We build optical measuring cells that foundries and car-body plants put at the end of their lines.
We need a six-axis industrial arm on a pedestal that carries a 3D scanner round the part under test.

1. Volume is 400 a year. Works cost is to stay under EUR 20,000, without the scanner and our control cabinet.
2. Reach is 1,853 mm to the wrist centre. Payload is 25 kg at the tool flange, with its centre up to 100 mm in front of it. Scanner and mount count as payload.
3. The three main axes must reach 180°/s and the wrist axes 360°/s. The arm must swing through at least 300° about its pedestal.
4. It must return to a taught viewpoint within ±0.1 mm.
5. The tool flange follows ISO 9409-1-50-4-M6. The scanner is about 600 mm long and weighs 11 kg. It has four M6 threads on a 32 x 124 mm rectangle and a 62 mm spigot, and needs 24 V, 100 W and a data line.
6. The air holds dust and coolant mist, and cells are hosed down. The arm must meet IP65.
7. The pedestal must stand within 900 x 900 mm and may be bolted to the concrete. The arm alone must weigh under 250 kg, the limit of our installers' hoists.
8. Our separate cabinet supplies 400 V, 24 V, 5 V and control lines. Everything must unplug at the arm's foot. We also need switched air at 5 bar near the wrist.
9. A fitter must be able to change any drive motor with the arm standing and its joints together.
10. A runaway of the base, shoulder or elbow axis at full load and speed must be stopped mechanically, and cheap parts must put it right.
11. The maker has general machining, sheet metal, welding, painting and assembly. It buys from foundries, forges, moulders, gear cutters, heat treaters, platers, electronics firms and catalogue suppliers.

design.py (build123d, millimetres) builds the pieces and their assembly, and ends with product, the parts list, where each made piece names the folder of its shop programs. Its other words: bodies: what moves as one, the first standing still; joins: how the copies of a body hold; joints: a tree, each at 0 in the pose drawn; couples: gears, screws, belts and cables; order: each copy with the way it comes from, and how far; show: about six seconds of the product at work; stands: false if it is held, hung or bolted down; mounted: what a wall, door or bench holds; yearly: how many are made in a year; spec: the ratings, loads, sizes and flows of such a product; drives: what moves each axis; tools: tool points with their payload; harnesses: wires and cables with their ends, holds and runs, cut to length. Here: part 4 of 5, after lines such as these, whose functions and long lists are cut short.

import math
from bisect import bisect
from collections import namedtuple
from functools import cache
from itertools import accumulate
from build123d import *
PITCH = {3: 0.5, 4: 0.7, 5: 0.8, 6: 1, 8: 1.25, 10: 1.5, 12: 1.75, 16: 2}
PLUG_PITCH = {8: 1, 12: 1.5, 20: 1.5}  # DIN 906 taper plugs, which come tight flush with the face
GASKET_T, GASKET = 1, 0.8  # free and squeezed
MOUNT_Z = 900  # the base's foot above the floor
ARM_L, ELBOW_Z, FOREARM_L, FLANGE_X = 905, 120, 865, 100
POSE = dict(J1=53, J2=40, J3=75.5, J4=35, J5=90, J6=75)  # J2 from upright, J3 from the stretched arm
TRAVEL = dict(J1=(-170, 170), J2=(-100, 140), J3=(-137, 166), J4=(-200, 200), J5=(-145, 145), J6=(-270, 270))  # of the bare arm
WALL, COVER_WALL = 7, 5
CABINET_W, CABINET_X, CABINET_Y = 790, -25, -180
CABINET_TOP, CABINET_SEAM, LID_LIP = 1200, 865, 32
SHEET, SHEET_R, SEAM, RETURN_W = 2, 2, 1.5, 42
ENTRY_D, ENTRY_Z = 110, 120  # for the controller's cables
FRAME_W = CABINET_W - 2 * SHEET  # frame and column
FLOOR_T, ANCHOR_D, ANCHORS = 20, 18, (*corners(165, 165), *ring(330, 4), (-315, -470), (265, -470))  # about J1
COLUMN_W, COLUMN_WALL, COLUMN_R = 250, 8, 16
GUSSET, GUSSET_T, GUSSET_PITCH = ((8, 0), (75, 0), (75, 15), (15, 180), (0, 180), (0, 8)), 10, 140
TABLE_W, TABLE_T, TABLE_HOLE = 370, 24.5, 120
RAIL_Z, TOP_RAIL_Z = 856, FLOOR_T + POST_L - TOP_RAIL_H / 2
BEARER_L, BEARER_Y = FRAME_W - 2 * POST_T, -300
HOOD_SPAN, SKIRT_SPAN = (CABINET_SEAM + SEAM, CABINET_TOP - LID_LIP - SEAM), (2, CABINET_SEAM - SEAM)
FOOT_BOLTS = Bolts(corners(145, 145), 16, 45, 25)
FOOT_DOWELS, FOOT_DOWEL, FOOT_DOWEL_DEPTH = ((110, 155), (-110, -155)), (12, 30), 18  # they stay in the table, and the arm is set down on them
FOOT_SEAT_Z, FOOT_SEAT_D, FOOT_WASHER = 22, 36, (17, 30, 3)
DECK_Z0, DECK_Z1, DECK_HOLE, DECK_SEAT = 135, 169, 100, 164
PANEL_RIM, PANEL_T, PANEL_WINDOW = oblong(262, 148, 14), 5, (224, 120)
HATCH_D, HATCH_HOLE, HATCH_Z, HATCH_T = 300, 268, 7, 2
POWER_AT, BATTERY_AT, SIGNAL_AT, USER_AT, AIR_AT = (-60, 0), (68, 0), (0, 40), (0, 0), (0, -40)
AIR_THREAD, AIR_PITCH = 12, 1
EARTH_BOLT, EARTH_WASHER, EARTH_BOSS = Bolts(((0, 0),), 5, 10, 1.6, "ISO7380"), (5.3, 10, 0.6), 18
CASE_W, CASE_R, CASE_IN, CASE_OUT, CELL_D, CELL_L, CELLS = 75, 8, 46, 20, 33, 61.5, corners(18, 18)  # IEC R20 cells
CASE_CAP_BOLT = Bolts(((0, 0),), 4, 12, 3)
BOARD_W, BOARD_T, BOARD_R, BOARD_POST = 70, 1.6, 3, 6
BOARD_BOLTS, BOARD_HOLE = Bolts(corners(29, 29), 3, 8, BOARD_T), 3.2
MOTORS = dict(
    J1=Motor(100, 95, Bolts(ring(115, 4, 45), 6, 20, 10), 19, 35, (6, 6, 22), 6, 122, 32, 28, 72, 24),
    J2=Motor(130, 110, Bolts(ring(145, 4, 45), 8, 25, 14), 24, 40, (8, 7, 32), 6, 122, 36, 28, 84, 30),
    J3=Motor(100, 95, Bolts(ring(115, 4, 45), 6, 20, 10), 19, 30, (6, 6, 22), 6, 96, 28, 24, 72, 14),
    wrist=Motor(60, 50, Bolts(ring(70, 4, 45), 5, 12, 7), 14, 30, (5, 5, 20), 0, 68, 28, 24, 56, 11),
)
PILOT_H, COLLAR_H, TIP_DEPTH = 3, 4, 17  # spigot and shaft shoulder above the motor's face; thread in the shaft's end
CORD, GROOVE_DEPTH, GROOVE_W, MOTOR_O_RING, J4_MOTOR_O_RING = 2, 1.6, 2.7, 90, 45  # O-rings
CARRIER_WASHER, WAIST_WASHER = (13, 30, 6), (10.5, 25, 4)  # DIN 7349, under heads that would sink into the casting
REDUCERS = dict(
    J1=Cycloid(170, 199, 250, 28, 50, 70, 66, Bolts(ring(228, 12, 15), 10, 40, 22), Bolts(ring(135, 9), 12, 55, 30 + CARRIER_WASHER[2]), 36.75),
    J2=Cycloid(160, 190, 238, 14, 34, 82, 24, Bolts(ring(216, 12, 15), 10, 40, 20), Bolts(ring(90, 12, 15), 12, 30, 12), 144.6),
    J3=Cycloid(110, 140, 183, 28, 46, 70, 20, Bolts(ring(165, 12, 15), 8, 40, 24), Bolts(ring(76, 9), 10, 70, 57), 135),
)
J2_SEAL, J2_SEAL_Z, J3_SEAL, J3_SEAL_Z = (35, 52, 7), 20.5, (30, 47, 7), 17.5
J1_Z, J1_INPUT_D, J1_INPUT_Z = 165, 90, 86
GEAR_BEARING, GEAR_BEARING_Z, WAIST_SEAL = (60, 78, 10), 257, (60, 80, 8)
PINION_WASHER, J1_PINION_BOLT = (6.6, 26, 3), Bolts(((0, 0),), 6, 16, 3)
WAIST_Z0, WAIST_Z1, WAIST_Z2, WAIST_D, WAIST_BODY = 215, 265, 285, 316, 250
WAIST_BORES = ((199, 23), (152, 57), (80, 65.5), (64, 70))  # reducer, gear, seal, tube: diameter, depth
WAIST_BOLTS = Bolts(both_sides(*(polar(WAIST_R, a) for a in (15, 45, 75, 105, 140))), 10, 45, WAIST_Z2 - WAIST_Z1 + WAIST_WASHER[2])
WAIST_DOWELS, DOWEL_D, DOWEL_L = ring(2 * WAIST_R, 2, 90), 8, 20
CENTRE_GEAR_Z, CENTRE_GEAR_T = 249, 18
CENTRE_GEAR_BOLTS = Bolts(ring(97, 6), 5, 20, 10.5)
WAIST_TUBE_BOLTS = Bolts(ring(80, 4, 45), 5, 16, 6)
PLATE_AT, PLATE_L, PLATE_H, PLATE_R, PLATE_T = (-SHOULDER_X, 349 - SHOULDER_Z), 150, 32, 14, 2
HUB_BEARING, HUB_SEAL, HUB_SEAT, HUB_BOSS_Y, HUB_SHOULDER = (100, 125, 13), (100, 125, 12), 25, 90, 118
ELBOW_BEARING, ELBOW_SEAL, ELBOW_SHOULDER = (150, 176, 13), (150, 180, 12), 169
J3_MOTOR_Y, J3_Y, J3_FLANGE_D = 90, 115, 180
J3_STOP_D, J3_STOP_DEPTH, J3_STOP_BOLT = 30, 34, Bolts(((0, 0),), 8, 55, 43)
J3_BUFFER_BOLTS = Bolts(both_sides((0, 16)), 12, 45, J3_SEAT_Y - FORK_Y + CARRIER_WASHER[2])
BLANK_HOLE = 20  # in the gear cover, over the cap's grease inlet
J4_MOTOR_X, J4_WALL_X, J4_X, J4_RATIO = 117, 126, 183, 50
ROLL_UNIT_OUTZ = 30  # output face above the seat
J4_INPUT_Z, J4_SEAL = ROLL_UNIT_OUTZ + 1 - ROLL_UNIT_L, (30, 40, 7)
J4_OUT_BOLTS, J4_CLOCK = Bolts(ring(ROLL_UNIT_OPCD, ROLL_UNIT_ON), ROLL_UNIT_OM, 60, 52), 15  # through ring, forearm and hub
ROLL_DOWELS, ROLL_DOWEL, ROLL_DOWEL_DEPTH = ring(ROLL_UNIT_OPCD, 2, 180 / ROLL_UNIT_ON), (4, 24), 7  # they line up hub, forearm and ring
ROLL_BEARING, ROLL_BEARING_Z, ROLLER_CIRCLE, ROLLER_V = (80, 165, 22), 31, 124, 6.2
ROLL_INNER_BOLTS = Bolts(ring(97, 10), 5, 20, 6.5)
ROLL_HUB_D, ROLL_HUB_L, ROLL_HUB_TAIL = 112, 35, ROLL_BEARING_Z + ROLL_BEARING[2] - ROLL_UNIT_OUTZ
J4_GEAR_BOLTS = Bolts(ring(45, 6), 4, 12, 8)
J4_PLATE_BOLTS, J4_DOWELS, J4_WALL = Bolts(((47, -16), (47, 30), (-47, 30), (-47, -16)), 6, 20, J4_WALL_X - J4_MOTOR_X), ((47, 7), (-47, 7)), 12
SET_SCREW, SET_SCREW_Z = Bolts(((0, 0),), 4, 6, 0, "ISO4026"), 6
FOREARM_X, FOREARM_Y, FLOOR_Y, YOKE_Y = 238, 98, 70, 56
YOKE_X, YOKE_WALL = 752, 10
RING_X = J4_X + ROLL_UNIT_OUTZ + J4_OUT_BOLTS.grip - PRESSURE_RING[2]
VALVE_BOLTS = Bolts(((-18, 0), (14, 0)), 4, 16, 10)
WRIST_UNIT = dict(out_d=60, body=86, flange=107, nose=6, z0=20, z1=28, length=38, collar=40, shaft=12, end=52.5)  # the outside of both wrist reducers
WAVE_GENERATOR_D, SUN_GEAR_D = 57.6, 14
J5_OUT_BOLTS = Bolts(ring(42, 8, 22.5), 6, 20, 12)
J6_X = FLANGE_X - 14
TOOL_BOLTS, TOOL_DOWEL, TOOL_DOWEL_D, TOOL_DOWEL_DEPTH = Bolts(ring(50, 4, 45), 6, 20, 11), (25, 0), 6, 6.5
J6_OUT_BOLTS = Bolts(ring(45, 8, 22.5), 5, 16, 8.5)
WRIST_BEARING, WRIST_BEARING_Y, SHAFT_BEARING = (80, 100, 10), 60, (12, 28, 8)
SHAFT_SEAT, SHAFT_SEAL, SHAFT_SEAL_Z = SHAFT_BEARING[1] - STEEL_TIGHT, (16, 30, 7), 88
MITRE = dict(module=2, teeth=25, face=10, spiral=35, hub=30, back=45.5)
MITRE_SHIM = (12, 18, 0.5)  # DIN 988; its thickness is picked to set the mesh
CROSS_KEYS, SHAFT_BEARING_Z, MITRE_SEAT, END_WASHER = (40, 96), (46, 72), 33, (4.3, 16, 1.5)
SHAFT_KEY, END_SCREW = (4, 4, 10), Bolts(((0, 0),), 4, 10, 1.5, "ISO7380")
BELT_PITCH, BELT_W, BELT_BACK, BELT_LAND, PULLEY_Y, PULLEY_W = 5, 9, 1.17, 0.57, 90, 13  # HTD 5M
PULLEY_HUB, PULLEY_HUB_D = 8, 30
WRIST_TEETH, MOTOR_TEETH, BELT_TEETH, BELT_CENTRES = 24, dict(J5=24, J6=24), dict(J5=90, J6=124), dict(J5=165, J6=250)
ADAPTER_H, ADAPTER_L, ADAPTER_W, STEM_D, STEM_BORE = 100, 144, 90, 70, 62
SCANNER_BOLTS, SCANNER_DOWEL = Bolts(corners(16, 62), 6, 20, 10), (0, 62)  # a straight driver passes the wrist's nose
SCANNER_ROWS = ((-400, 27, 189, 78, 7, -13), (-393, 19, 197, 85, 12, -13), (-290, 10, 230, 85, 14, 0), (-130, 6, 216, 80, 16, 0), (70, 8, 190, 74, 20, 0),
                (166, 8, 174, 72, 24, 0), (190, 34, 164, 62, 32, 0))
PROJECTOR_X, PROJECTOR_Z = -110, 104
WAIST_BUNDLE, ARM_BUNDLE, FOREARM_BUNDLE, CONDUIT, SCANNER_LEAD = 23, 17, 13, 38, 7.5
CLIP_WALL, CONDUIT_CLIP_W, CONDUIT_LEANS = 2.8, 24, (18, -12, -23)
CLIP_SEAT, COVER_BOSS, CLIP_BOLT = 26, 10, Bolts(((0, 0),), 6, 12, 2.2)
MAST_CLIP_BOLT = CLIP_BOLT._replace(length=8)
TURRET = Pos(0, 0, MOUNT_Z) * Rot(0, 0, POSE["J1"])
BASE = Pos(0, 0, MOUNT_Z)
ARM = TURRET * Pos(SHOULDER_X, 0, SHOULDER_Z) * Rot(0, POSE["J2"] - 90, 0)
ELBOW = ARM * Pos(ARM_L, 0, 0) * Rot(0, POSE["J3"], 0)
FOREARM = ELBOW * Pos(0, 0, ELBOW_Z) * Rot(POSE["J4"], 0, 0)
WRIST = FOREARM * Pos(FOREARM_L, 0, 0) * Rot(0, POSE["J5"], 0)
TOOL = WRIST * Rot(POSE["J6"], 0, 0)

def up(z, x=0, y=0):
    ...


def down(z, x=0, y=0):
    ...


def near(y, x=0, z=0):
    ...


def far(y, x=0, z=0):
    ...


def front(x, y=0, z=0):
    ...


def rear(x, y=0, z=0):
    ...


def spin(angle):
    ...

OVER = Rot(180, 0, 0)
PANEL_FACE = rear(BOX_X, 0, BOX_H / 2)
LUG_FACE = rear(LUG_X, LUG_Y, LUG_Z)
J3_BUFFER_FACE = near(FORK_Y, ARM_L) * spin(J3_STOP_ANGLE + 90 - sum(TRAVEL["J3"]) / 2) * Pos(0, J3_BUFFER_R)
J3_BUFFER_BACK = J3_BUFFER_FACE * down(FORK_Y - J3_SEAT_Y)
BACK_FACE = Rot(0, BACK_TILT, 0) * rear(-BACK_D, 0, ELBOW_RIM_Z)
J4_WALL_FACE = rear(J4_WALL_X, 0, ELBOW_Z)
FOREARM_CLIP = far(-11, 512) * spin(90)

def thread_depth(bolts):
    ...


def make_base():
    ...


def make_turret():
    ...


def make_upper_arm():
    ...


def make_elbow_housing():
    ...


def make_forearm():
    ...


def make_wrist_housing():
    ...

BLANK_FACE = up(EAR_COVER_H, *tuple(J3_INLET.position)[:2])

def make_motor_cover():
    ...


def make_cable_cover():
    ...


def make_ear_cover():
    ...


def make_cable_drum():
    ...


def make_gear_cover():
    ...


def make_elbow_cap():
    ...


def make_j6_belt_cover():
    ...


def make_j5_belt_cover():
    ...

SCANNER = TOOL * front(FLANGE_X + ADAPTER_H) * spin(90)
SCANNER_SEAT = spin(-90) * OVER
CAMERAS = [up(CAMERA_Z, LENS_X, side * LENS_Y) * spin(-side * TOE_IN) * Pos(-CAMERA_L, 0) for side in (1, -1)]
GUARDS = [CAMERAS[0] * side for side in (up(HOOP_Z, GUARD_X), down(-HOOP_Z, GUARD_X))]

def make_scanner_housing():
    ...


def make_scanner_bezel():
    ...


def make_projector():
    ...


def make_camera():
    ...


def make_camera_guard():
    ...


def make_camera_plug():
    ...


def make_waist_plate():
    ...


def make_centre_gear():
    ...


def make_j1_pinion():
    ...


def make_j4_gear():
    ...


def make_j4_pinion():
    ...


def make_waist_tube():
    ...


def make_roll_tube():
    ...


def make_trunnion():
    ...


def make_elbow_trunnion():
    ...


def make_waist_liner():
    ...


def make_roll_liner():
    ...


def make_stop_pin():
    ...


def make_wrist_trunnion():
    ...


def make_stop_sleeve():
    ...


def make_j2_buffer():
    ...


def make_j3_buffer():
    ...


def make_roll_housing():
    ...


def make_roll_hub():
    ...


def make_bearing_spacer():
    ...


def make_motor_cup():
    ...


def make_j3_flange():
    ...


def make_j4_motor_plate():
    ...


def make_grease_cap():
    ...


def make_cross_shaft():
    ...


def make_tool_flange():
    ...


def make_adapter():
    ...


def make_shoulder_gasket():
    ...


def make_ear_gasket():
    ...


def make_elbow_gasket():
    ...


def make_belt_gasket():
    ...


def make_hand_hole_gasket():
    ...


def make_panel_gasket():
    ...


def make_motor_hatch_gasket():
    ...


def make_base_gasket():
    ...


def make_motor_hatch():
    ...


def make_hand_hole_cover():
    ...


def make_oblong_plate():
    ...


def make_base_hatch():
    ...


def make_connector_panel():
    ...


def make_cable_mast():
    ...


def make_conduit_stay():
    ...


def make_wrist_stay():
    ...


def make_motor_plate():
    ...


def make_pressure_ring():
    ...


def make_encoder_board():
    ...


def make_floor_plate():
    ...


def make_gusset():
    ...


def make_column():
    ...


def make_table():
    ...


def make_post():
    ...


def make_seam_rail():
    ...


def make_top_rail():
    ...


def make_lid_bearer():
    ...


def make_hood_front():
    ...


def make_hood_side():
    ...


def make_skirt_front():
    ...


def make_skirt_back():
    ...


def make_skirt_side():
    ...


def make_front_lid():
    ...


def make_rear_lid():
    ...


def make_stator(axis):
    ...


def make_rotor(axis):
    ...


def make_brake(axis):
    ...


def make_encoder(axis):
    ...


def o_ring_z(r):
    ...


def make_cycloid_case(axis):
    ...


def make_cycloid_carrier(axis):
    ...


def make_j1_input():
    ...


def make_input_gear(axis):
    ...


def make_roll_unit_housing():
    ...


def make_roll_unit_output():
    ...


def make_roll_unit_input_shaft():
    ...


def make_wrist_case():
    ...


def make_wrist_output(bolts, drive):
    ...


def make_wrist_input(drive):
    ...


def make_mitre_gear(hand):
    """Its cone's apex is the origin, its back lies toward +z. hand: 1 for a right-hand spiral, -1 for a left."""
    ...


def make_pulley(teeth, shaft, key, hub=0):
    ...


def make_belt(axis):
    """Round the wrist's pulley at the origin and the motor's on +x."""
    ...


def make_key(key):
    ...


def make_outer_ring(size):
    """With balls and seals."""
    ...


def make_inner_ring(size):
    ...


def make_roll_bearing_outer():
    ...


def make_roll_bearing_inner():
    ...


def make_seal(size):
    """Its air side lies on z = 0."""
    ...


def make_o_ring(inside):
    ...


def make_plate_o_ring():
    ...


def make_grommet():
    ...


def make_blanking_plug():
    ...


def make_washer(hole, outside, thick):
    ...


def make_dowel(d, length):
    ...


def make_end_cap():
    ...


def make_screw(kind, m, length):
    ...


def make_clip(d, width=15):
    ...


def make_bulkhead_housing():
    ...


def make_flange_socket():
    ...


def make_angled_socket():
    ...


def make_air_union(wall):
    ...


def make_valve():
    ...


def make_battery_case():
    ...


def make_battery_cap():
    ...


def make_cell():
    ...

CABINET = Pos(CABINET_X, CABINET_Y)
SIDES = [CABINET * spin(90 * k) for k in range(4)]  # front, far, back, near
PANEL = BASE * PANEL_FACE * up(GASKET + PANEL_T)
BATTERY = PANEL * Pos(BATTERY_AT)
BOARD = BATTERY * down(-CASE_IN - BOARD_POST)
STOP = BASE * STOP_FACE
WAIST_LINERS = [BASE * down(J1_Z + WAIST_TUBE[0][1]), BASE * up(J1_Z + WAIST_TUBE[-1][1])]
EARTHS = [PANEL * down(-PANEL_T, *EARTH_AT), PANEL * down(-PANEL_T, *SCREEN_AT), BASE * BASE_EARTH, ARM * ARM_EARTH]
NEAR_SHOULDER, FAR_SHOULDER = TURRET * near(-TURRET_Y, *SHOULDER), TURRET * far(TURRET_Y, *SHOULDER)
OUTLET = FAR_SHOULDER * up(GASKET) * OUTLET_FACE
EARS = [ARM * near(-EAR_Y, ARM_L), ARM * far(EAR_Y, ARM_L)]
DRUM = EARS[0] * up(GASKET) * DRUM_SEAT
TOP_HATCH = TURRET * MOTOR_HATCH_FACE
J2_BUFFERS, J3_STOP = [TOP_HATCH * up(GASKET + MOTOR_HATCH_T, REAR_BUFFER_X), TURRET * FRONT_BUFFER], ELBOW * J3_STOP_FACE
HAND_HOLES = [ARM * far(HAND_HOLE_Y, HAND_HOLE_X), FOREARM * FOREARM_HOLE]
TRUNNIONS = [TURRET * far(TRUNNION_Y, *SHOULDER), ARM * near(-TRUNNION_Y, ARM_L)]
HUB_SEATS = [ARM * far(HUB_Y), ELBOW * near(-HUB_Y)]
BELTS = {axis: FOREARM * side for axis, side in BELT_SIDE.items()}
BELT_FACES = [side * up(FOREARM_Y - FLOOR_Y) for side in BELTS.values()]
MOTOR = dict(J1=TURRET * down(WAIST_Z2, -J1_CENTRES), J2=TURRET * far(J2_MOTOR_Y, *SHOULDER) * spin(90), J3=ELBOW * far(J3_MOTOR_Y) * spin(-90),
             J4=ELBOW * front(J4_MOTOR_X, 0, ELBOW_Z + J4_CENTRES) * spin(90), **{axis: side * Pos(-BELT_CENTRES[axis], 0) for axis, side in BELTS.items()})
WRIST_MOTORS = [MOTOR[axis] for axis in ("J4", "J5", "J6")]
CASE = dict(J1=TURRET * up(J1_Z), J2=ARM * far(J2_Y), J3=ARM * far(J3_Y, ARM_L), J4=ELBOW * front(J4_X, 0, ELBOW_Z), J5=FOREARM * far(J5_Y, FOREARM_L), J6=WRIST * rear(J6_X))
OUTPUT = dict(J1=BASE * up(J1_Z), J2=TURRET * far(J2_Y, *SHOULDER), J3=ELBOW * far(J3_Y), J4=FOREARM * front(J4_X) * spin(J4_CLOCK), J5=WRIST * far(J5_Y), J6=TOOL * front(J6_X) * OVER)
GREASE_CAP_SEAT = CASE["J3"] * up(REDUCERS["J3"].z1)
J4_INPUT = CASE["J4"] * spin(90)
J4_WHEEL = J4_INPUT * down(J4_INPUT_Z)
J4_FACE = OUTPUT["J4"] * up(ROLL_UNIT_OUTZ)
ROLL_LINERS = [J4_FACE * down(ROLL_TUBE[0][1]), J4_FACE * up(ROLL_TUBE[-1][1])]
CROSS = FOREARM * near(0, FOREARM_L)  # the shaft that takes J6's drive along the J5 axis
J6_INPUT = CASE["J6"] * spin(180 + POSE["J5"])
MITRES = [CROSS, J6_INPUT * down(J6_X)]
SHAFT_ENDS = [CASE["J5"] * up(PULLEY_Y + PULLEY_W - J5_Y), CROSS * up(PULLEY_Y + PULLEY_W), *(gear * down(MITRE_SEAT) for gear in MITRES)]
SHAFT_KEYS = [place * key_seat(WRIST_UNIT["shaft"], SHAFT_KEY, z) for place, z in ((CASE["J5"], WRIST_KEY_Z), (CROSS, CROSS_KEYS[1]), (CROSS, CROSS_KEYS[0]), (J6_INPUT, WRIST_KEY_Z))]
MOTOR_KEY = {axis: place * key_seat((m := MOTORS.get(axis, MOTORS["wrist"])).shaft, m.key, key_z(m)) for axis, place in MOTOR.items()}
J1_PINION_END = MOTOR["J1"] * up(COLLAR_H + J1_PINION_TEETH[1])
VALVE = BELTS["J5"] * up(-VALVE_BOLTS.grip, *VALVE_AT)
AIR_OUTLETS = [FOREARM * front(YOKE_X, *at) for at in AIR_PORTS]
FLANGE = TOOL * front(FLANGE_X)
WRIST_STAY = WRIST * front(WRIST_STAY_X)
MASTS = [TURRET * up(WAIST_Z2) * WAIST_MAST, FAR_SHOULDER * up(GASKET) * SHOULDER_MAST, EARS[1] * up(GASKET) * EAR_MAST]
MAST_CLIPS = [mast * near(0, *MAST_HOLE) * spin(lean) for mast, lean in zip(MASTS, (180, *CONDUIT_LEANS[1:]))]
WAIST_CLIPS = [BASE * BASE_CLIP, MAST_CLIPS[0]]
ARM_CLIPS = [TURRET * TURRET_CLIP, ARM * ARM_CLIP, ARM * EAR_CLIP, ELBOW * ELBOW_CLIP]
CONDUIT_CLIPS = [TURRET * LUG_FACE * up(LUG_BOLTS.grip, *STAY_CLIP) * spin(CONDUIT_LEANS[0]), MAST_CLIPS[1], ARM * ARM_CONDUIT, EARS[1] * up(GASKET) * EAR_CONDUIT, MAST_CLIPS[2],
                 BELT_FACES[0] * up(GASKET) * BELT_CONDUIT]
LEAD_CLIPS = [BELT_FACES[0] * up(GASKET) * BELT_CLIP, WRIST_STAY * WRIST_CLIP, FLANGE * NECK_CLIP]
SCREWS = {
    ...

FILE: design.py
    "J6 output screw": (J6_OUT_BOLTS, [TOOL * front(J6_X)], ["flange"]),
    "Adapter screw": (TOOL_BOLTS, [FLANGE], ["flange"]),
    "Scanner screw": (SCANNER_BOLTS, [FLANGE * down(ADAPTER_H)], ["flange"]),
    "Clip screw": (CLIP_BOLT, [WAIST_CLIPS[0], *ARM_CLIPS, FOREARM * FOREARM_CLIP, *CONDUIT_CLIPS[2:4], CONDUIT_CLIPS[5], *LEAD_CLIPS[::2]],
                   ["base", "turret", "upper arm", "upper arm", "elbow", "forearm", "upper arm", "upper arm", "forearm", "forearm", "flange"]),
    "Mast clip screw": (MAST_CLIP_BOLT, [*MAST_CLIPS, CONDUIT_CLIPS[0], LEAD_CLIPS[1]], ["turret", "turret", "upper arm", "turret", "wrist"]),
}


def screws(name):
    bolts, faces, _ = SCREWS[name]
    return [place * up(bolts.grip, x, y) * make_screw(bolts.kind, bolts.m, bolts.length) for place in faces for x, y in bolts.points]


if __name__ == "__main__":
    wrist_motor = MOTORS["wrist"]
    assembly = Compound(children=[
        CABINET * make_floor_plate(),  # Floor plate-1
        up(FLOOR_T) * make_column(),  # Column-1
        *[spin(turn) * near((side * GUSSET_PITCH + GUSSET_T) / 2, COLUMN_W / 2, FLOOR_T) * make_gusset() for turn in range(0, 360, 90) for side in (1, -1)],  # Gusset
        up(MOUNT_Z - TABLE_T) * make_table(),  # Table-1
        *[BASE * up(-FOOT_DOWEL_DEPTH, *p) * make_dowel(*FOOT_DOWEL) for p in FOOT_DOWELS],  # Foot dowel
        *[s * up(FLOOR_T, -FRAME_W / 2, -FRAME_W / 2) * make_post() for s in SIDES],  # Post

        *[s * front(FRAME_W / 2, 0, RAIL_Z) * make_seam_rail() for s in SIDES],  # Seam rail
        *[s * front(FRAME_W / 2, 0, TOP_RAIL_Z) * make_top_rail() for s in SIDES],  # Top rail
        up(CABINET_TOP - SHEET, CABINET_X, BEARER_Y) * make_lid_bearer(),  # Lid bearer-1
        *[s * rear(CABINET_W / 2, 0, HOOD_SPAN[0]) * make_hood_front() for s in SIDES[::2]],  # Hood front
        *[s * rear(CABINET_W / 2, 0, HOOD_SPAN[0]) * make_hood_side() for s in SIDES[1::2]],  # Hood side
        SIDES[0] * rear(CABINET_W / 2, 0, SKIRT_SPAN[0]) * make_skirt_front(),  # Skirt front-1
        SIDES[2] * rear(CABINET_W / 2, 0, SKIRT_SPAN[0]) * make_skirt_back(),  # Skirt back-1
        SIDES[2] * rear(CABINET_W / 2, 0, ENTRY_Z) * make_grommet(),  # Grommet-1
        *[s * rear(CABINET_W / 2, 0, SKIRT_SPAN[0]) * make_skirt_side() for s in SIDES[1::2]],  # Skirt side
        down(CABINET_TOP) * make_front_lid(),  # Front lid-1
        spin(180) * down(CABINET_TOP) * make_rear_lid(),  # Rear lid-1
        BASE * make_base(),  # Base-1
        *[BASE * up(FOOT_SEAT_Z, *p) * make_washer(*FOOT_WASHER) for p in FOOT_BOLTS.points],  # Foot washer
        BASE * down(HATCH_Z) * make_base_gasket(),  # Base gasket-1
        BASE * down(HATCH_Z - GASKET) * make_base_hatch(),  # Base hatch-1
        BASE * PANEL_FACE * make_panel_gasket(),  # Panel gasket-1
        PANEL * up(-PANEL_T) * make_connector_panel(),  # Connector panel-1
        PANEL * Pos(POWER_AT) * make_bulkhead_housing(),  # Power socket-1
        PANEL * Pos(SIGNAL_AT) * make_flange_socket(),  # Signal socket-1
        PANEL * Pos(USER_AT) * make_flange_socket(),  # Scanner inlet-1
        PANEL * Pos(AIR_AT) * make_air_union(PANEL_T),  # Air inlet-1
        BATTERY * make_battery_case(),  # Battery case-1
        BATTERY * up(CASE_OUT) * make_battery_cap(),  # Battery cap-1
        *[BATTERY * up(CASE_OUT - CELL_L, *p) * make_cell() for p in CELLS],  # Cell
        BOARD * make_encoder_board(),  # Encoder board-1
        *[place * make_washer(*EARTH_WASHER) for place in EARTHS],  # Earth washer
        STOP * make_stop_pin(),  # Stop pin-1
        *[BASE * down(DECK_Z0, *p) * make_washer(*CARRIER_WASHER) for p in REDUCERS["J1"].carrier_bolts.points],  # Carrier washer
        *[TURRET * down(WAIST_Z1, *p) * make_washer(*WAIST_WASHER) for p in WAIST_BOLTS.points],  # Waist washer
        OUTPUT["J1"] * make_waist_tube(),  # Waist tube-1
        *[place * make_waist_liner() for place in WAIST_LINERS],  # Waist liner
        OUTPUT["J1"] * make_cycloid_carrier("J1"),  # J1 reducer carrier-1
        CASE["J1"] * make_cycloid_case("J1"),  # J1 reducer case-1
        CASE["J1"] * make_j1_input(),  # J1 reducer input-1
        CASE["J1"] * up(o_ring_z(REDUCERS["J1"])) * make_o_ring(REDUCERS["J1"].body - 2 * GROOVE_DEPTH),  # J1 O-ring-1
        TURRET * up(CENTRE_GEAR_Z) * make_centre_gear(),  # Centre gear-1
        TURRET * up(GEAR_BEARING_Z) * make_outer_ring(GEAR_BEARING),  # Gear bearing outer-1
        BASE * up(GEAR_BEARING_Z) * make_inner_ring(GEAR_BEARING),  # Gear bearing inner-1
        TURRET * up(WAIST_Z0) * make_waist_plate(),  # Waist plate-1
        TURRET * down(WAIST_Z0 + WAIST_BORES[2][1]) * make_seal(WAIST_SEAL),  # Waist seal-1
        *[TURRET * up(WAIST_Z2 - DOWEL_L / 2, *p) * make_dowel(DOWEL_D, DOWEL_L) for p in WAIST_DOWELS],  # Waist dowel
        MOTOR["J1"] * up(PILOT_H + GROOVE_DEPTH / 2) * make_o_ring(MOTOR_O_RING),  # Motor O-ring-1
        MOTOR["J1"] * make_stator("J1"),  # J1 motor-1
        MOTOR["J1"] * make_rotor("J1"),  # J1 rotor-1
        MOTOR["J1"] * make_brake("J1"),  # J1 brake-1
        MOTOR["J1"] * make_encoder("J1"),  # J1 encoder-1
        *[MOTOR_KEY[axis] * make_key(MOTORS[axis].key) for axis in ("J1", "J3")],  # Motor key
        MOTOR["J1"] * up(COLLAR_H) * make_j1_pinion(),  # J1 pinion-1
        J1_PINION_END * make_washer(*PINION_WASHER),  # Pinion washer-1
        *[place * make_cable_mast() for place in MASTS],  # Cable mast
        TURRET * make_turret(),  # Turret-1
        TOP_HATCH * make_motor_hatch_gasket(),  # Motor hatch gasket-1
        TOP_HATCH * up(GASKET) * make_motor_hatch(),  # Motor hatch-1
        *[place * make_j2_buffer() for place in J2_BUFFERS],  # J2 buffer
        NEAR_SHOULDER * Pos(PLATE_AT) * make_oblong_plate(),  # Oblong plate-1
        *[place * make_shoulder_gasket() for place in (NEAR_SHOULDER, FAR_SHOULDER * down(GASKET_T))],  # Shoulder gasket
        NEAR_SHOULDER * up(GASKET) * make_motor_cover(),  # Motor cover-1
        FAR_SHOULDER * up(GASKET) * make_cable_cover(),  # Cable cover-1
        OUTLET * make_angled_socket(),  # Scanner outlet-1
        TURRET * LUG_FACE * make_conduit_stay(),  # Conduit stay-1
        MOTOR["J2"] * make_motor_cup(),  # Motor cup-1
        MOTOR["J2"] * up(J2_SEAL_Z) * make_seal(J2_SEAL),  # J2 input seal-1
        MOTOR["J2"] * make_stator("J2"),  # J2 motor-1
        MOTOR["J2"] * make_rotor("J2"),  # J2 rotor-1
        MOTOR["J2"] * make_brake("J2"),  # J2 brake-1
        MOTOR["J2"] * make_encoder("J2"),  # J2 encoder-1
        MOTOR_KEY["J2"] * make_key(MOTORS["J2"].key),  # J2 motor key-1
        MOTOR["J2"] * make_input_gear("J2"),  # J2 reducer input-1
        OUTPUT["J2"] * make_cycloid_carrier("J2"),  # J2 reducer carrier-1
        CASE["J2"] * make_cycloid_case("J2"),  # J2 reducer case-1
        CASE["J2"] * up(o_ring_z(REDUCERS["J2"])) * make_o_ring(REDUCERS["J2"].body - 2 * GROOVE_DEPTH),  # J2 O-ring-1
        TRUNNIONS[0] * OVER * make_trunnion(),  # Trunnion-1
        HUB_SEATS[0] * up(-HUB_SEAT) * make_outer_ring(HUB_BEARING),  # Hub bearing outer-1
        HUB_SEATS[0] * up(-HUB_SEAT) * make_inner_ring(HUB_BEARING),  # Hub bearing inner-1
        HUB_SEATS[0] * OVER * make_seal(HUB_SEAL),  # Hub seal-1
        ARM * make_upper_arm(),  # Upper arm-1
        *[place * make_hand_hole_gasket() for place in HAND_HOLES],  # Hand hole gasket
        *[place * up(GASKET) * make_hand_hole_cover() for place in HAND_HOLES],  # Hand hole cover
        *[place * make_ear_gasket() for place in EARS],  # Ear gasket
        EARS[0] * up(GASKET) * make_ear_cover(),  # Ear cover-1
        DRUM * make_cable_drum(),  # Cable drum-1
        EARS[1] * up(GASKET) * make_gear_cover(),  # Gear cover-1
        EARS[1] * up(GASKET) * BLANK_FACE * make_blanking_plug(),  # Blanking plug-1
        TRUNNIONS[1] * OVER * make_elbow_trunnion(),  # Elbow trunnion-1
        HUB_SEATS[1] * up(-HUB_SEAT) * make_outer_ring(ELBOW_BEARING),  # Elbow bearing outer-1
        HUB_SEATS[1] * up(-HUB_SEAT) * make_inner_ring(ELBOW_BEARING),  # Elbow bearing inner-1
        HUB_SEATS[1] * OVER * make_seal(ELBOW_SEAL),  # Elbow seal-1
        J3_STOP * up(-J3_STOP_DEPTH) * make_stop_sleeve(),  # Stop sleeve-1
        ARM * J3_BUFFER_FACE * make_j3_buffer(),  # J3 buffer-1
        *[ARM * J3_BUFFER_BACK * Pos(p) * make_washer(*CARRIER_WASHER) for p in J3_BUFFER_BOLTS.points],  # Buffer washer
        CASE["J3"] * make_cycloid_case("J3"),  # J3 reducer case-1
        OUTPUT["J3"] * make_cycloid_carrier("J3"),  # J3 reducer carrier-1
        MOTOR["J3"] * make_input_gear("J3"),  # J3 reducer input-1
        CASE["J3"] * up(o_ring_z(REDUCERS["J3"])) * make_o_ring(REDUCERS["J3"].body - 2 * GROOVE_DEPTH),  # J3 O-ring-1
        GREASE_CAP_SEAT * make_grease_cap(),  # Grease cap-1
        ELBOW * far(J3_MOTOR_Y) * make_j3_flange(),  # J3 flange-1
        MOTOR["J3"] * up(J3_SEAL_Z) * make_seal(J3_SEAL),  # J3 input seal-1
        MOTOR["J3"] * make_stator("J3"),  # J3 motor-1
        MOTOR["J3"] * make_rotor("J3"),  # J3 rotor-1
        MOTOR["J3"] * make_brake("J3"),  # J3 brake-1
        MOTOR["J3"] * make_encoder("J3"),  # J3 encoder-1
        ELBOW * make_elbow_housing(),  # Elbow housing-1
        ELBOW * BACK_FACE * make_elbow_gasket(),  # Elbow gasket-1
        ELBOW * BACK_FACE * up(GASKET) * make_elbow_cap(),  # Elbow cap-1
        *[place * make_stator("wrist") for place in WRIST_MOTORS],  # Wrist motor
        *[place * make_rotor("wrist") for place in WRIST_MOTORS],  # Wrist rotor
        *[place * make_brake("wrist") for place in WRIST_MOTORS],  # Wrist brake
        *[place * make_encoder("wrist") for place in WRIST_MOTORS],  # Wrist encoder
        *[MOTOR_KEY[axis] * make_key(wrist_motor.key) for axis in ("J4", "J5", "J6")],  # Wrist motor key
        ELBOW * J4_WALL_FACE * make_j4_motor_plate(),  # J4 motor plate-1
        ELBOW * J4_WALL_FACE * up(GROOVE_DEPTH / 2) * make_plate_o_ring(),  # J4 plate O-ring-1
        MOTOR["J4"] * up(PILOT_H + GROOVE_DEPTH / 2) * make_o_ring(J4_MOTOR_O_RING),  # J4 motor O-ring-1
        *[ELBOW * J4_WALL_FACE * up(-J4_WALL, *p) * make_dowel(TOOL_DOWEL_D, DOWEL_L) for p in J4_DOWELS],  # J4 dowel
        MOTOR["J4"] * up(COLLAR_H) * make_j4_pinion(),  # J4 pinion-1
        J4_WHEEL * make_j4_gear(),  # J4 gear-1
        CASE["J4"] * make_roll_unit_housing(),  # J4 reducer case-1
        J4_INPUT * make_roll_unit_input_shaft(),  # J4 reducer input-1
        OUTPUT["J4"] * make_roll_unit_output(),  # J4 reducer output-1
        ELBOW * front(J4_MOTOR_X, 0, ELBOW_Z) * make_seal(J4_SEAL),  # Roll tube seal-1
        CASE["J4"] * make_roll_housing(),  # Roll housing-1
        CASE["J4"] * up(ROLL_BEARING_Z) * make_roll_bearing_outer(),  # Roll bearing outer-1
        OUTPUT["J4"] * up(ROLL_BEARING_Z) * make_roll_bearing_inner(),  # Roll bearing inner-1
        J4_FACE * make_roll_hub(),  # Roll hub-1
        *[J4_FACE * up(ROLL_HUB_L - ROLL_DOWEL_DEPTH, *p) * make_dowel(*ROLL_DOWEL) for p in ROLL_DOWELS],  # Roll dowel
        J4_FACE * make_roll_tube(),  # Roll tube-1
        *[place * make_roll_liner() for place in ROLL_LINERS],  # Roll liner
        OUTPUT["J4"] * up(RING_X - J4_X) * make_pressure_ring(),  # Pressure ring-1
        FOREARM * make_forearm(),  # Forearm-1
        FOREARM * front(YOKE_X) * make_end_cap(),  # End cap-1
        VALVE * make_valve(),  # Solenoid valve-1
        *[place * make_air_union(YOKE_WALL) for place in AIR_OUTLETS],  # Air outlet
        *[place * make_motor_plate() for place in WRIST_MOTORS[1:]],  # Motor plate
        MOTOR["J5"] * up(PULLEY_Y - FLOOR_Y) * make_pulley(MOTOR_TEETH["J5"], wrist_motor.shaft, wrist_motor.key[0], PULLEY_HUB),  # J5 motor pulley-1
        MOTOR["J6"] * up(PULLEY_Y - FLOOR_Y) * make_pulley(MOTOR_TEETH["J6"], wrist_motor.shaft, wrist_motor.key[0], PULLEY_HUB),  # J6 motor pulley-1
        *[side * up(PULLEY_Y - FLOOR_Y) * make_pulley(WRIST_TEETH, WRIST_UNIT["shaft"], SHAFT_KEY[0]) for side in BELTS.values()],  # Wrist pulley
        BELTS["J5"] * up(PULLEY_Y - FLOOR_Y + PULLEY_W / 2) * spin(180) * make_belt("J5"),  # J5 belt-1
        BELTS["J6"] * up(PULLEY_Y - FLOOR_Y + PULLEY_W / 2) * spin(180) * make_belt("J6"),  # J6 belt-1
        *[place * make_belt_gasket() for place in BELT_FACES],  # Belt gasket
        BELT_FACES[0] * up(GASKET) * make_j5_belt_cover(),  # J5 belt cover-1
        BELT_FACES[1] * up(GASKET) * make_j6_belt_cover(),  # J6 belt cover-1
        CASE["J5"] * make_wrist_case(),  # J5 reducer case-1
        CASE["J5"] * make_wrist_input(WAVE_GENERATOR_D),  # J5 reducer input-1
        OUTPUT["J5"] * make_wrist_output(J5_OUT_BOLTS, WAVE_GENERATOR_D),  # J5 reducer output-1
        WRIST * make_wrist_housing(),  # Wrist housing-1
        WRIST * near(0) * make_wrist_trunnion(),  # Wrist trunnion-1
        CROSS * up(WRIST_BEARING_Y) * make_outer_ring(WRIST_BEARING),  # Wrist bearing outer-1
        CROSS * up(WRIST_BEARING_Y) * make_inner_ring(WRIST_BEARING),  # Wrist bearing inner-1
        CROSS * make_cross_shaft(),  # Cross shaft-1
        *[CROSS * up(z) * make_outer_ring(SHAFT_BEARING) for z in SHAFT_BEARING_Z],  # Shaft bearing outer
        *[CROSS * up(z) * make_inner_ring(SHAFT_BEARING) for z in SHAFT_BEARING_Z],  # Shaft bearing inner
        CROSS * up(SHAFT_BEARING_Z[0] + SHAFT_BEARING[2]) * make_bearing_spacer(),  # Bearing spacer-1
        CROSS * down(SHAFT_SEAL_Z) * make_seal(SHAFT_SEAL),  # Cross shaft seal-1
        MITRES[0] * make_mitre_gear(1),  # Mitre gear-1
        MITRES[1] * make_mitre_gear(-1),  # Left mitre gear-1
        *[place * up(MITRE["back"]) * make_washer(*MITRE_SHIM) for place in MITRES],  # Mitre shim
        *[place * make_key(SHAFT_KEY) for place in SHAFT_KEYS],  # Shaft key
        *[place * make_washer(*END_WASHER) for place in SHAFT_ENDS],  # Shaft end washer
        CASE["J6"] * make_wrist_case(),  # J6 reducer case-1
        J6_INPUT * make_wrist_input(SUN_GEAR_D),  # J6 reducer input-1
        OUTPUT["J6"] * make_wrist_output(J6_OUT_BOLTS, SUN_GEAR_D),  # J6 reducer output-1
        TOOL * front(J6_X) * make_tool_flange(),  # Tool flange-1
        TOOL * front(J6_X) * Pos(TOOL_DOWEL) * make_dowel(TOOL_DOWEL_D, DOWEL_L),  # Tool dowel-1
        WRIST_STAY * make_wrist_stay(),  # Wrist stay-1
        FLANGE * make_adapter(),  # Adapter-1
        FLANGE * up(ADAPTER_H - SCANNER_BOLTS.grip, *SCANNER_DOWEL) * make_dowel(TOOL_DOWEL_D, DOWEL_L),  # Scanner dowel-1
        SCANNER * make_scanner_housing(),  # Scanner housing-1
        SCANNER * front(SCANNER_ROWS[-1][0], 0, PROJECTOR_Z) * make_scanner_bezel(),  # Scanner bezel-1
        SCANNER * front(PROJECTOR_X, 0, PROJECTOR_Z) * make_projector(),  # Scanner projector-1
        *[SCANNER * place * front(0) * spin(180 * k) * make_camera() for k, place in enumerate(CAMERAS)],  # Scanner camera
        *[SCANNER * place * rear(0) * make_camera_plug() for place in CAMERAS],  # Camera plug
        *[SCANNER * place * make_camera_guard() for place in GUARDS],  # Camera guard
        *[place * make_clip(WAIST_BUNDLE) for place in WAIST_CLIPS],  # Waist clip
        *[place * make_clip(ARM_BUNDLE) for place in ARM_CLIPS],  # Arm clip
        FOREARM * FOREARM_CLIP * make_clip(FOREARM_BUNDLE),  # Forearm clip-1
        *[place * make_clip(CONDUIT, CONDUIT_CLIP_W) for place in CONDUIT_CLIPS],  # Conduit clip
        *[place * make_clip(SCANNER_LEAD) for place in LEAD_CLIPS],  # Lead clip
        *screws("Foot bolt"),  # Foot bolt
        *screws("Hood screw"),  # Hood screw
        *screws("Skirt screw"),  # Skirt screw
        *screws("Lid screw"),  # Lid screw
        *screws("Hatch screw"),  # Hatch screw
        *screws("Panel screw"),  # Panel screw
        *screws("Housing screw"),  # Housing screw
        *screws("Socket screw"),  # Socket screw
        *screws("Earth screw"),  # Earth screw
        *screws("Battery case screw"),  # Battery case screw
        *screws("Battery cap screw"),  # Battery cap screw
        *screws("Board screw"),  # Board screw
        *screws("Stop bolt"),  # Stop bolt
        *screws("J1 inlet plug"),  # J1 inlet plug
        *screws("J1 carrier bolt"),  # J1 carrier bolt
        *screws("Waist tube screw"),  # Waist tube screw
        *screws("J1 case bolt"),  # J1 case bolt
        *screws("Waist bolt"),  # Waist bolt
        *screws("J1 outlet plug"),  # J1 outlet plug
        *screws("Centre gear screw"),  # Centre gear screw
        *screws("J1 pinion screw"),  # J1 pinion screw
        *screws("J1 motor bolt"),  # J1 motor bolt
        *screws("Motor hatch screw"),  # Motor hatch screw
        *screws("Buffer screw"),  # Buffer screw
        *screws("Mast screw"),  # Mast screw
        *screws("Access plug"),  # Access plug
        *screws("Oblong plate screw"),  # Oblong plate screw
        *screws("Stay bolt"),  # Stay bolt
        *screws("Motor cover screw"),  # Motor cover screw
        *screws("Cable cover screw"),  # Cable cover screw
        *screws("Cup bolt"),  # Cup bolt
        *screws("J2 carrier bolt"),  # J2 carrier bolt
        *screws("J2 case bolt"),  # J2 case bolt
        *screws("J2 motor bolt"),  # J2 motor bolt
        *screws("J2 input bolt"),  # J2 input bolt
        *screws("J2 grease plug"),  # J2 grease plug
        *screws("Trunnion screw"),  # Trunnion screw
        *screws("Hand hole screw"),  # Hand hole screw
        *screws("Ear cover screw"),  # Ear cover screw
        *screws("Drum screw"),  # Drum screw
        *screws("Elbow trunnion screw"),  # Elbow trunnion screw
        *screws("J3 stop bolt"),  # J3 stop bolt
        *screws("J3 buffer bolt"),  # J3 buffer bolt
        *screws("J3 case bolt"),  # J3 case bolt
        *screws("J3 grease plug"),  # J3 grease plug
        *screws("J3 carrier bolt"),  # J3 carrier bolt
        *screws("J3 flange bolt"),  # J3 flange bolt
        *screws("J3 motor bolt"),  # J3 motor bolt
        *screws("J3 input bolt"),  # J3 input bolt
        *screws("Elbow cap screw"),  # Elbow cap screw
        *screws("J4 motor bolt"),  # J4 motor bolt
        *screws("J4 plate bolt"),  # J4 plate bolt
        *screws("J4 grease plug"),  # J4 grease plug
        *screws("J4 case screw"),  # J4 case screw
        *screws("J4 gear screw"),  # J4 gear screw
        *screws("Roll bearing screw"),  # Roll bearing screw
        *screws("Roll hub screw"),  # Roll hub screw
        *screws("J4 output screw"),  # J4 output screw
        *screws("Set screw"),  # Set screw
        *screws("Wrist motor screw"),  # Wrist motor screw
        *screws("Motor plate screw"),  # Motor plate screw
        *screws("Valve screw"),  # Valve screw
        *screws("Belt cover screw"),  # Belt cover screw
        *screws("J5 case screw"),  # J5 case screw
        *screws("J5 output screw"),  # J5 output screw
        *screws("Wrist trunnion screw"),  # Wrist trunnion screw
        *screws("Wrist oil plug"),  # Wrist oil plug
        *screws("Shaft end screw"),  # Shaft end screw
        *screws("J6 case screw"),  # J6 case screw
        *screws("Wrist stay screw"),  # Wrist stay screw
        *screws("J6 output screw"),  # J6 output screw
        *screws("Adapter screw"),  # Adapter screw
        *screws("Scanner screw"),  # Scanner screw
        *screws("Clip screw"),  # Clip screw
        *screws("Mast clip screw"),  # Mast clip screw
    ])


# ---- The product's description
def point(place, x=0, y=0, z=0):
    return [round(v, 3) for v in (place * Pos(x, y, z)).position]


def way(place, x=0, y=0, z=1):
    return [round(v, 6) for v in (place * Pos(x, y, z)).position - place.position]


def some(name, count, first=1):
    return [f"{name}-{k}" for k in range(first, first + count)]


def one_each(*names):
    return [f"{name}-1" for name in names]


def screw_set(name, k):
    count = len(SCREWS[name][0].points)
    return some(name, count, k * count + 1)


def made(name, material, finish):
    return {name: {"folder": name.lower().replace(" ", "_"), "material": material, "finish": finish}}

def bought(sold_as, material, finish, grams, *patterns):
    """A bought piece; patterns are its tapped holes, as (face, screws)."""
    piece = {"bought": sold_as, "material": material, "finish": finish, "grams": grams}
    threads = [{"male": False, "d": b.m, "pitch": PITCH[b.m], "from": point(place, x, y), "to": point(place, x, y, -thread_depth(b))} for place, b in patterns for x, y in b.points]
    return piece | {"threads": threads} if threads else piece


def servo(name, m, rating, grams):
    sold_as = f"AC servo motor 400 V {rating}, up to 6000 rpm, with shaft oil seal, 24 V spring brake and absolute encoder"
    shaft = bought(sold_as, "steel", "bright steel", round(0.25 * grams))
    if m.tip:
        shaft["threads"] = [{"male": False, "d": m.tip, "pitch": PITCH[m.tip], "from": [0, 0, m.reach], "to": [0, 0, m.reach - TIP_DEPTH]}]
    return {f"{name} motor": bought(sold_as, "steel", "black paint", round(0.57 * grams)), f"{name} rotor": shaft,
            f"{name} brake": bought(sold_as, "steel", "dark grey paint", round(0.15 * grams)), f"{name} encoder": bought(sold_as, "PBT-GF30", "#c0281e plastic", round(0.03 * grams))}


def bearing(name, sold_as, grams):
    return {f"{name} outer": bought(sold_as, "bearing steel", "ground steel", 0.6 * grams), f"{name} inner": bought(sold_as, "bearing steel", "ground steel", 0.4 * grams)}


def lip_seal(size, grams, rubber="NBR"):
    return bought("rotary shaft seal {} x {} x {}, type AS, {}".format(*size, rubber.lower()), f"rubber {rubber}", "black rubber", grams)


def feather_key(key):
    return bought("parallel key DIN6885 A {} x {} x {}, steel C45".format(*key), "steel C45", "bright steel", round(math.prod(key) * 0.0075, 1))


def air_union(wall):
    return bought("push-in bulkhead union M12 x 1, 6 mm tube, 10 bar", "brass", "nickel", 8 + wall) | {"threads": [{"male": True, "d": AIR_THREAD, "pitch": AIR_PITCH, "from": [0, 0, 0], "to": [0, 0, -wall]}]}


def screw_piece(name, b):
    if b.kind != "DIN906":
        return {"bought": f"{b.kind} M{b.m}x{b.length}", "finish": "stainless steel" if name in BRIGHT_SCREWS else "blackened steel"}
    thread = {"male": True, "d": b.m, "pitch": PLUG_PITCH[b.m], "taper": "1:16", "from": [0, 0, 0], "to": [0, 0, -b.length]}
    sold_as = f"taper screw plug DIN906 M{b.m}x{PLUG_PITCH[b.m]}, steel, hexagon socket {b.m // 2}"
    return bought(sold_as, STEEL, "blackened steel", round(0.0048 * b.m ** 2 * b.length, 1)) | {"threads": [thread]}


def motor_parts(name, k=1, rotor=True):
    return [f"{name} {part}-{k}" for part in ("motor", "brake", "encoder", "rotor")[:3 + rotor]]


def rings(name, k=1):
    return [f"{name} outer-{k}", f"{name} inner-{k}"]


def hinge(name, on, moves, place):
    joint = {"name": name, "type": "hinge", "on": on, "moves": moves, "at": point(place), "axis": way(place)}
    return joint | {"range": [end - POSE[name] for end in TRAVEL[name]]} if name in TRAVEL else joint


def put(copies, place=None, travel=60):
    """A step of the order: the copies come in against the z of a place."""
    step = {"put": [copies] if isinstance(copies, str) else copies}
    return step if place is None else step | {"from": way(place), "travel": travel}


def put_along(copies, place, *moves):
    return put(copies) | {"path": [way(place, *move) for move in moves]}


def fasten(name, k=0, travel=0):
    bolts, faces, _ = SCREWS[name]
    return put(screw_set(name, k), faces[k], travel or bolts.length + 10)


def group(name, steps, place, travel):
    return [{"group": name, "steps": steps}, put("@" + name, place, travel)]


YELLOW, CAST, ALLOY, STEEL, GEAR_STEEL = "#f5d812 paint", "aluminium A356", "aluminium 6061-T6", "mild steel S235", "alloy steel 42CrMo4"
HARD_ALLOY, TOUGH_STEEL = "aluminium 7075-T6", "structural steel S355"
J1_UNIT = "hollow cycloidal reducer, 36.75 to 1, 980 N m, with seal and main bearings for 2450 N m of tilt, 4900 momentary"
J2_UNIT = "cycloidal reducer, 144.6 to 1, 1500 N m, with main bearings, seal and input gear"
J3_UNIT = "cycloidal reducer, 135 to 1, 600 N m, with main bearings, seal and input gear"
J4_NAME = "strain wave reducer, hollow unit 32, 50 to 1, 76 N m, bore 36, with output spigot, seals and crossed roller bearing for 580 N m of tilt"
ROLL_BEARING_UNIT = "bolted crossed roller bearing {} x {} x {}, static 50.9 kN, 3150 N m of tilt, sealed on both sides".format(*ROLL_BEARING)
J5_UNIT = "strain wave reducer, flat unit 25 with input shaft and crossed roller bearing, 80 to 1, 63 N m"
J6_UNIT = "precision planetary reducer, sealed flange unit with input shaft and crossed roller bearing, 33 to 1, 39 N m, input to 6000 rpm, output 8 x M5 on 45"
SCANNER_UNIT = "blue-light fringe projection 3D scanner with two cameras, 24 V 100 W"
BATTERY_UNIT = "panel battery holder 4 x D with cap and leads, 6 V"
SCANNER_PARTS = [*one_each("Scanner housing", "Scanner bezel", "Scanner projector"), *some("Scanner camera", 2), *some("Camera plug", 2), *some("Camera guard", 2)]
BRIGHT_SCREWS = ("Motor cover screw", "Cable cover screw", "Ear cover screw", "Elbow cap screw", "Belt cover screw", "Hand hole screw", "Motor hatch screw", "Stay bolt", "Hood screw", "Skirt screw", "Lid screw")

PIECES = {
    **{k: v for name in ("Floor plate", "Column", "Gusset", "Table", "Post", "Seam rail", "Top rail", "Lid bearer") for k, v in made(name, STEEL, "dark grey paint").items()},
    **{k: v for name in ("Hood front", "Hood side", "Front lid", "Rear lid") for k, v in made(name, "steel DC01", "#e6e6e2 paint").items()},
    **{k: v for name in ("Skirt front", "Skirt back", "Skirt side") for k, v in made(name, "steel DC01", "#6c6f74 paint").items()},
    **{k: v for name in ("Turret", "Upper arm", "Elbow housing", "Forearm", "Wrist housing", "Motor cover", "Cable cover", "Ear cover", "Gear cover", "Elbow cap", "J5 belt cover", "J6 belt cover")
       for k, v in made(name, CAST, YELLOW).items()},
    **{k: v for name in ("Base", "Panel", "Motor hatch", "Shoulder", "Hand hole", "Ear", "Elbow", "Belt") for k, v in made(name + " gasket", "rubber NBR", "black rubber").items()},
    **{k: v for name in ("Base hatch", "Connector panel", "Cable mast", "Conduit stay", "Motor plate") for k, v in made(name, STEEL, "zinc steel").items()},
    **{k: v for name in ("Centre gear", "J1 pinion", "J4 gear", "J4 pinion") for k, v in made(name, GEAR_STEEL, "grey steel").items()},
    **{k: v for name in ("Waist tube", "Roll tube", "Trunnion", "Elbow trunnion", "Wrist trunnion", "Cross shaft", "Bearing spacer", "Pressure ring") for k, v in made(name, "steel C45", "bright steel").items()},
    **{k: v for name in ("Stop pin", "Stop sleeve", "Tool flange") for k, v in made(name, "alloy steel 42CrMo4", "blackened steel").items()},
    **{k: v for name in ("Base", "Waist plate") for k, v in made(name, CAST, "#4b5054 paint").items()},
    **{k: v for name in ("Grease cap", "Motor cup") for k, v in made(name, "ductile iron", "cast iron").items()},
    **{k: v for name in ("Waist liner", "Roll liner", "Cable drum") for k, v in made(name, "acetal (POM)", "white plastic").items()},
    **made("J3 flange", HARD_ALLOY, "aluminium"),
    **made("J4 motor plate", ALLOY, "aluminium"),
    **made("Adapter", ALLOY, "black paint"),
    **made("Hand hole cover", STEEL, YELLOW),
    **made("Motor hatch", TOUGH_STEEL, YELLOW),
    **made("Oblong plate", "stainless steel 304", "stainless steel"),
    **made("Encoder board", "FR4", "green plastic"),
    **{k: v for name in ("J2 buffer", "J3 buffer") for k, v in made(name, TOUGH_STEEL, YELLOW).items()},
    **made("Roll housing", HARD_ALLOY, YELLOW),
    **made("Roll hub", HARD_ALLOY, "aluminium"),
    **made("Wrist stay", STEEL, "black paint"),
    **servo("J1", MOTORS["J1"], "2 kW, 6.4 N m, 10 A", 7000),
    **servo("J2", MOTORS["J2"], "3 kW, 12 N m, 13 A", 12000),
    **servo("J3", MOTORS["J3"], "1.3 kW, 4.9 N m, 6.5 A", 5200),
    **servo("Wrist", MOTORS["wrist"], "0.4 kW, 1.3 N m, 2.6 A", 1700),
    "J1 reducer case": bought(J1_UNIT, "alloy steel", "grey steel", 7600),
    "J1 reducer carrier": bought(J1_UNIT, "alloy steel", "bright steel", 10300, (OVER, REDUCERS["J1"].carrier_bolts), (OVER, WAIST_TUBE_BOLTS)),
    "J1 reducer input": bought(J1_UNIT, "alloy steel", "bright steel", 1300, (up(J1_INPUT_Z), CENTRE_GEAR_BOLTS)),
    "J2 reducer case": bought(J2_UNIT, "alloy steel", "grey steel", 7300),
    "J2 reducer carrier": bought(J2_UNIT, "alloy steel", "bright steel", 10700, (OVER, REDUCERS["J2"].carrier_bolts)),
    "J2 reducer input": bought(J2_UNIT, "alloy steel", "bright steel", 330),
    "J3 reducer case": bought(J3_UNIT, "alloy steel", "grey steel", 4400),
    "J3 reducer carrier": bought(J3_UNIT, "alloy steel", "bright steel", 4200),
    "J3 reducer input": bought(J3_UNIT, "alloy steel", "bright steel", 210),
    "J4 reducer case": bought(J4_NAME, "alloy steel", "grey steel", 3060),
    "J4 reducer output": bought(J4_NAME, "bearing steel", "bright steel", 900, (up(ROLL_UNIT_OUTZ), J4_OUT_BOLTS)),
    "J4 reducer input": bought(J4_NAME, "alloy steel", "bright steel", 400, (down(J4_INPUT_Z), J4_GEAR_BOLTS)),
    "J5 reducer case": bought(J5_UNIT, "alloy steel", "blackened steel", 950),
    "J5 reducer output": bought(J5_UNIT, "bearing steel", "bright steel", 310, (OVER, J5_OUT_BOLTS)),
    "J5 reducer input": bought(J5_UNIT, "alloy steel", "bright steel", 190, (up(WRIST_UNIT["end"]), END_SCREW)),
    "J6 reducer case": bought(J6_UNIT, "alloy steel", "blackened steel", 950),
    "J6 reducer output": bought(J6_UNIT, "bearing steel", "blackened steel", 450, (OVER, J6_OUT_BOLTS)),
    "J6 reducer input": bought(J6_UNIT, "alloy steel", "bright steel", 50, (up(WRIST_UNIT["end"]), END_SCREW)),
    **{f"{axis} O-ring": bought(f"ORING {r.body - 4}x{CORD}", "rubber NBR", "black rubber", 2) for axis, r in REDUCERS.items()},
    "Motor O-ring": bought(f"ORING {MOTOR_O_RING}x{CORD}", "rubber NBR", "black rubber", 1),
    "J4 motor O-ring": bought(f"ORING {J4_MOTOR_O_RING}x{CORD}", "rubber NBR", "black rubber", 0.6),
    "J4 plate O-ring": bought(f"O-ring 102 x {CORD}, nbr, laid in an oval groove", "rubber NBR", "black rubber", 1.3),
    "Blanking plug": bought(f"closed grommet for a {BLANK_HOLE} mm hole in a {COVER_WALL} mm wall", "rubber EPDM", "black rubber", 4),
    "Grommet": bought(f"open grommet for a {ENTRY_D} mm hole in {SHEET} mm sheet", "rubber EPDM", "black rubber", 35),
    **bearing("Gear bearing", "thin section bearing 60 x 78 x 10, radial, clearance C3, 11.4 kN", 105),
    **bearing("Hub bearing", "thin section bearing 100 x 125 x 13, radial, sealed on both sides and greased for life, 18.3 kN", 310),
    **bearing("Elbow bearing", "thin section bearing 150 x 176 x 13, radial, sealed on both sides and greased for life, 21 kN", 470),
    "Roll bearing outer": bought(ROLL_BEARING_UNIT, "bearing steel", "ground steel", 1480),
    "Roll bearing inner": bought(ROLL_BEARING_UNIT, "bearing steel", "ground steel", 1120, (up(ROLL_BEARING[2]), ROLL_INNER_BOLTS)),
    **bearing("Wrist bearing", "thin section bearing 80 x 100 x 10, radial, sealed, clearance C3, 15 kN", 150),
    **bearing("Shaft bearing", "BEARING 6001", 22),
    "Waist seal": lip_seal(WAIST_SEAL, 39),
    "Hub seal": lip_seal(HUB_SEAL, 75),
    "Elbow seal": lip_seal(ELBOW_SEAL, 130),
    "Cross shaft seal": lip_seal(SHAFT_SEAL, 7),
    "J2 input seal": lip_seal(J2_SEAL, 18, "FKM"),  # these two run at the motors' speed and heat
    "J3 input seal": lip_seal(J3_SEAL, 16, "FKM"),
    "Roll tube seal": lip_seal(J4_SEAL, 9),
    "End cap": bought("sealing end cap 85 x 10, nbr on steel", "rubber NBR", "black rubber", 55),
    "Motor key": feather_key(MOTORS["J1"].key),
    "J2 motor key": feather_key(MOTORS["J2"].key),
    "Wrist motor key": feather_key(MOTORS["wrist"].key),
    "Shaft key": feather_key(SHAFT_KEY),
    **{name: bought(f"spiral mitre bevel gear, {hand} hand, module 2, 25 teeth, bore 12, keyway, hardened and ground", "alloy steel", "grey steel", 170)
       for name, hand in (("Mitre gear", "right"), ("Left mitre gear", "left"))},
    "Mitre shim": bought("shim washer DIN988 {} x {} x {}".format(*MITRE_SHIM), "steel", "bright steel", 0.6),
    **{f"{axis} motor pulley": bought(f"timing pulley HTD 5M, {teeth} teeth, 9 mm belt, bore 14, keyway", "aluminium 6061", "aluminium", 2 * teeth,
                                      (front(PULLEY_HUB_D / 2, 0, -PULLEY_HUB / 2), SET_SCREW)) for axis, teeth in MOTOR_TEETH.items()},
    "Wrist pulley": bought(f"timing pulley HTD 5M, {WRIST_TEETH} teeth, 9 mm belt, without rims, bore 12, keyway", "aluminium 6061", "aluminium", 32),
    **{f"{axis} belt": bought(f"timing belt round-tooth 5 mm, 9 wide, endless, {teeth * BELT_PITCH} long, {teeth} teeth", "rubber", "black rubber", round(0.15 * teeth)) | {"flexible": True}
       for axis, teeth in BELT_TEETH.items()},
    "Foot washer": {"bought": "ISO7089 M16"},
    **{name: bought("heavy washer DIN7349 {} x {} x {}, hardened".format(*CARRIER_WASHER), "steel", "blackened steel", 27) for name in ("Carrier washer", "Buffer washer")},
    "Waist washer": bought("heavy washer DIN7349 {} x {} x {}, hardened".format(*WAIST_WASHER), "steel", "blackened steel", 13),
    "Earth washer": bought("serrated lock washer DIN6798 {} x {} x {}".format(*EARTH_WASHER), "spring steel", "zinc steel", 0.3),
    "Pinion washer": bought("shaft end washer 6.6 x 26 x 3", "steel", "blackened steel", 11),
    "Shaft end washer": bought("shaft end washer 4.3 x 16 x 1.5", "steel", "zinc steel", 2),
    "Foot dowel": {"bought": "ISO2338 {}x{}".format(*FOOT_DOWEL)},
    "Roll dowel": {"bought": "ISO2338 {}x{}".format(*ROLL_DOWEL)},
    "Waist dowel": {"bought": f"ISO2338 {DOWEL_D}x{DOWEL_L}"},
    **{name: {"bought": f"ISO2338 {TOOL_DOWEL_D}x{DOWEL_L}"} for name in ("J4 dowel", "Tool dowel", "Scanner dowel")},
    "Power socket": bought("heavy-duty bulkhead connector 16 B with two locking levers, 40 crimp contacts and earth, 500 V 16 A", "aluminium", "grey paint", 290),
    "Signal socket": bought("M23 screened signal flange socket, 19 gold crimp contacts, 50 V 5 A", "brass", "nickel", 55),
    "Scanner inlet": bought("M23 hybrid flange socket, 12 pins", "brass", "nickel", 55),
    "Scanner outlet": bought("M23 hybrid angled flange socket, 12 pins", "zinc", "nickel", 90),
    "Air inlet": air_union(PANEL_T),
    "Air outlet": air_union(YOKE_WALL),
    "Solenoid valve": bought("pneumatic solenoid valve 3/2, 6 mm push-in ports, 24 V DC 1 W", "aluminium", "light grey plastic", 70, (Pos(), VALVE_BOLTS)),
    "Battery case": bought(BATTERY_UNIT, "ABS", "black plastic", 150, (up(CASE_OUT), CASE_CAP_BOLT), (down(-CASE_IN - BOARD_POST), BOARD_BOLTS)),
    "Battery cap": bought("sealed cap for battery holder 4 x D", "ABS", "black plastic", 20),
    "Cell": bought("alkaline cell LR20, 1.5 V", "steel", "#b87333 paint", 140),
    "Scanner housing": bought(SCANNER_UNIT, "aluminium", "black paint", 6200, (SCANNER_SEAT, SCANNER_BOLTS)),
    "Scanner bezel": bought(SCANNER_UNIT, "aluminium", "aluminium", 180),
    "Scanner projector": bought(SCANNER_UNIT, "aluminium", "black plastic", 2400),
    "Scanner camera": bought(SCANNER_UNIT, "aluminium", "#33343c paint", 900),
    "Camera plug": bought(SCANNER_UNIT, "ABS", "#e4e2d8 plastic", 25),
    "Camera guard": bought(SCANNER_UNIT, "ABS", "#e4e2d8 plastic", 90),
    "Waist clip": bought(f"cushioned cable clamp {WAIST_BUNDLE} mm with long foot, M6", "zinc steel", "zinc steel", 21),
    "Arm clip": bought(f"cushioned cable clamp {ARM_BUNDLE} mm with long foot, M6", "zinc steel", "zinc steel", 17),
    "Forearm clip": bought(f"cushioned cable clamp {FOREARM_BUNDLE} mm with long foot, M6", "zinc steel", "zinc steel", 13),
    "Lead clip": bought(f"cushioned cable clamp {SCANNER_LEAD} mm with long foot, M6", "zinc steel", "zinc steel", 9),
    "Conduit clip": bought(f"conduit clip {CONDUIT} mm, band 24 wide, rubber-lined steel, M6", "zinc steel", "black plastic", 45),
    **{name: screw_piece(name, b) for name, (b, _, _) in SCREWS.items()},
}

BODIES = {
    "base": one_each("Floor plate", "Base", "Waist tube", "J1 reducer carrier", "Gear bearing inner"),
    "turret": [*one_each("Turret", "Motor hatch", "Motor hatch gasket", "Motor O-ring", "Waist plate", "J1 reducer case", "J1 O-ring", "Waist seal", "Cable mast", "Oblong plate", "Motor cover", "Cable cover", "Scanner outlet",
                         "Conduit stay", "Motor cup", "J2 input seal", "J2 reducer carrier", "Trunnion", "Hub bearing inner", "Arm clip", "Conduit clip"),
               *some("Waist dowel", 2), *some("Shoulder gasket", 2), *some("J2 buffer", 2), *some("Waist washer", len(WAIST_BOLTS.points)), "Waist clip-2", "Conduit clip-2", "Cable mast-2", *motor_parts("J1", rotor=False), *motor_parts("J2", rotor=False)],
    "J1 input": one_each("J1 reducer input", "Centre gear", "Gear bearing outer"),
    "J1 rotor": one_each("J1 rotor", "Motor key", "J1 pinion", "Pinion washer"),
    "J2 rotor": one_each("J2 rotor", "J2 motor key", "J2 reducer input"),
    "upper arm": [*one_each("Upper arm", "J2 reducer case", "J2 O-ring", "Hub bearing outer", "Hub seal", "Hand hole gasket", "Hand hole cover", "Blanking plug", "J3 reducer case", "J3 O-ring", "Grease cap", "J3 buffer"),
                  *some("Buffer washer", 2), *some("Ear gasket", 2), "Ear cover-1", "Cable drum-1", "Gear cover-1", "Elbow trunnion-1", "Elbow bearing inner-1", "Earth washer-4", *some("Arm clip", 2, 2), *some("Conduit clip", 3, 3), "Cable mast-3"],
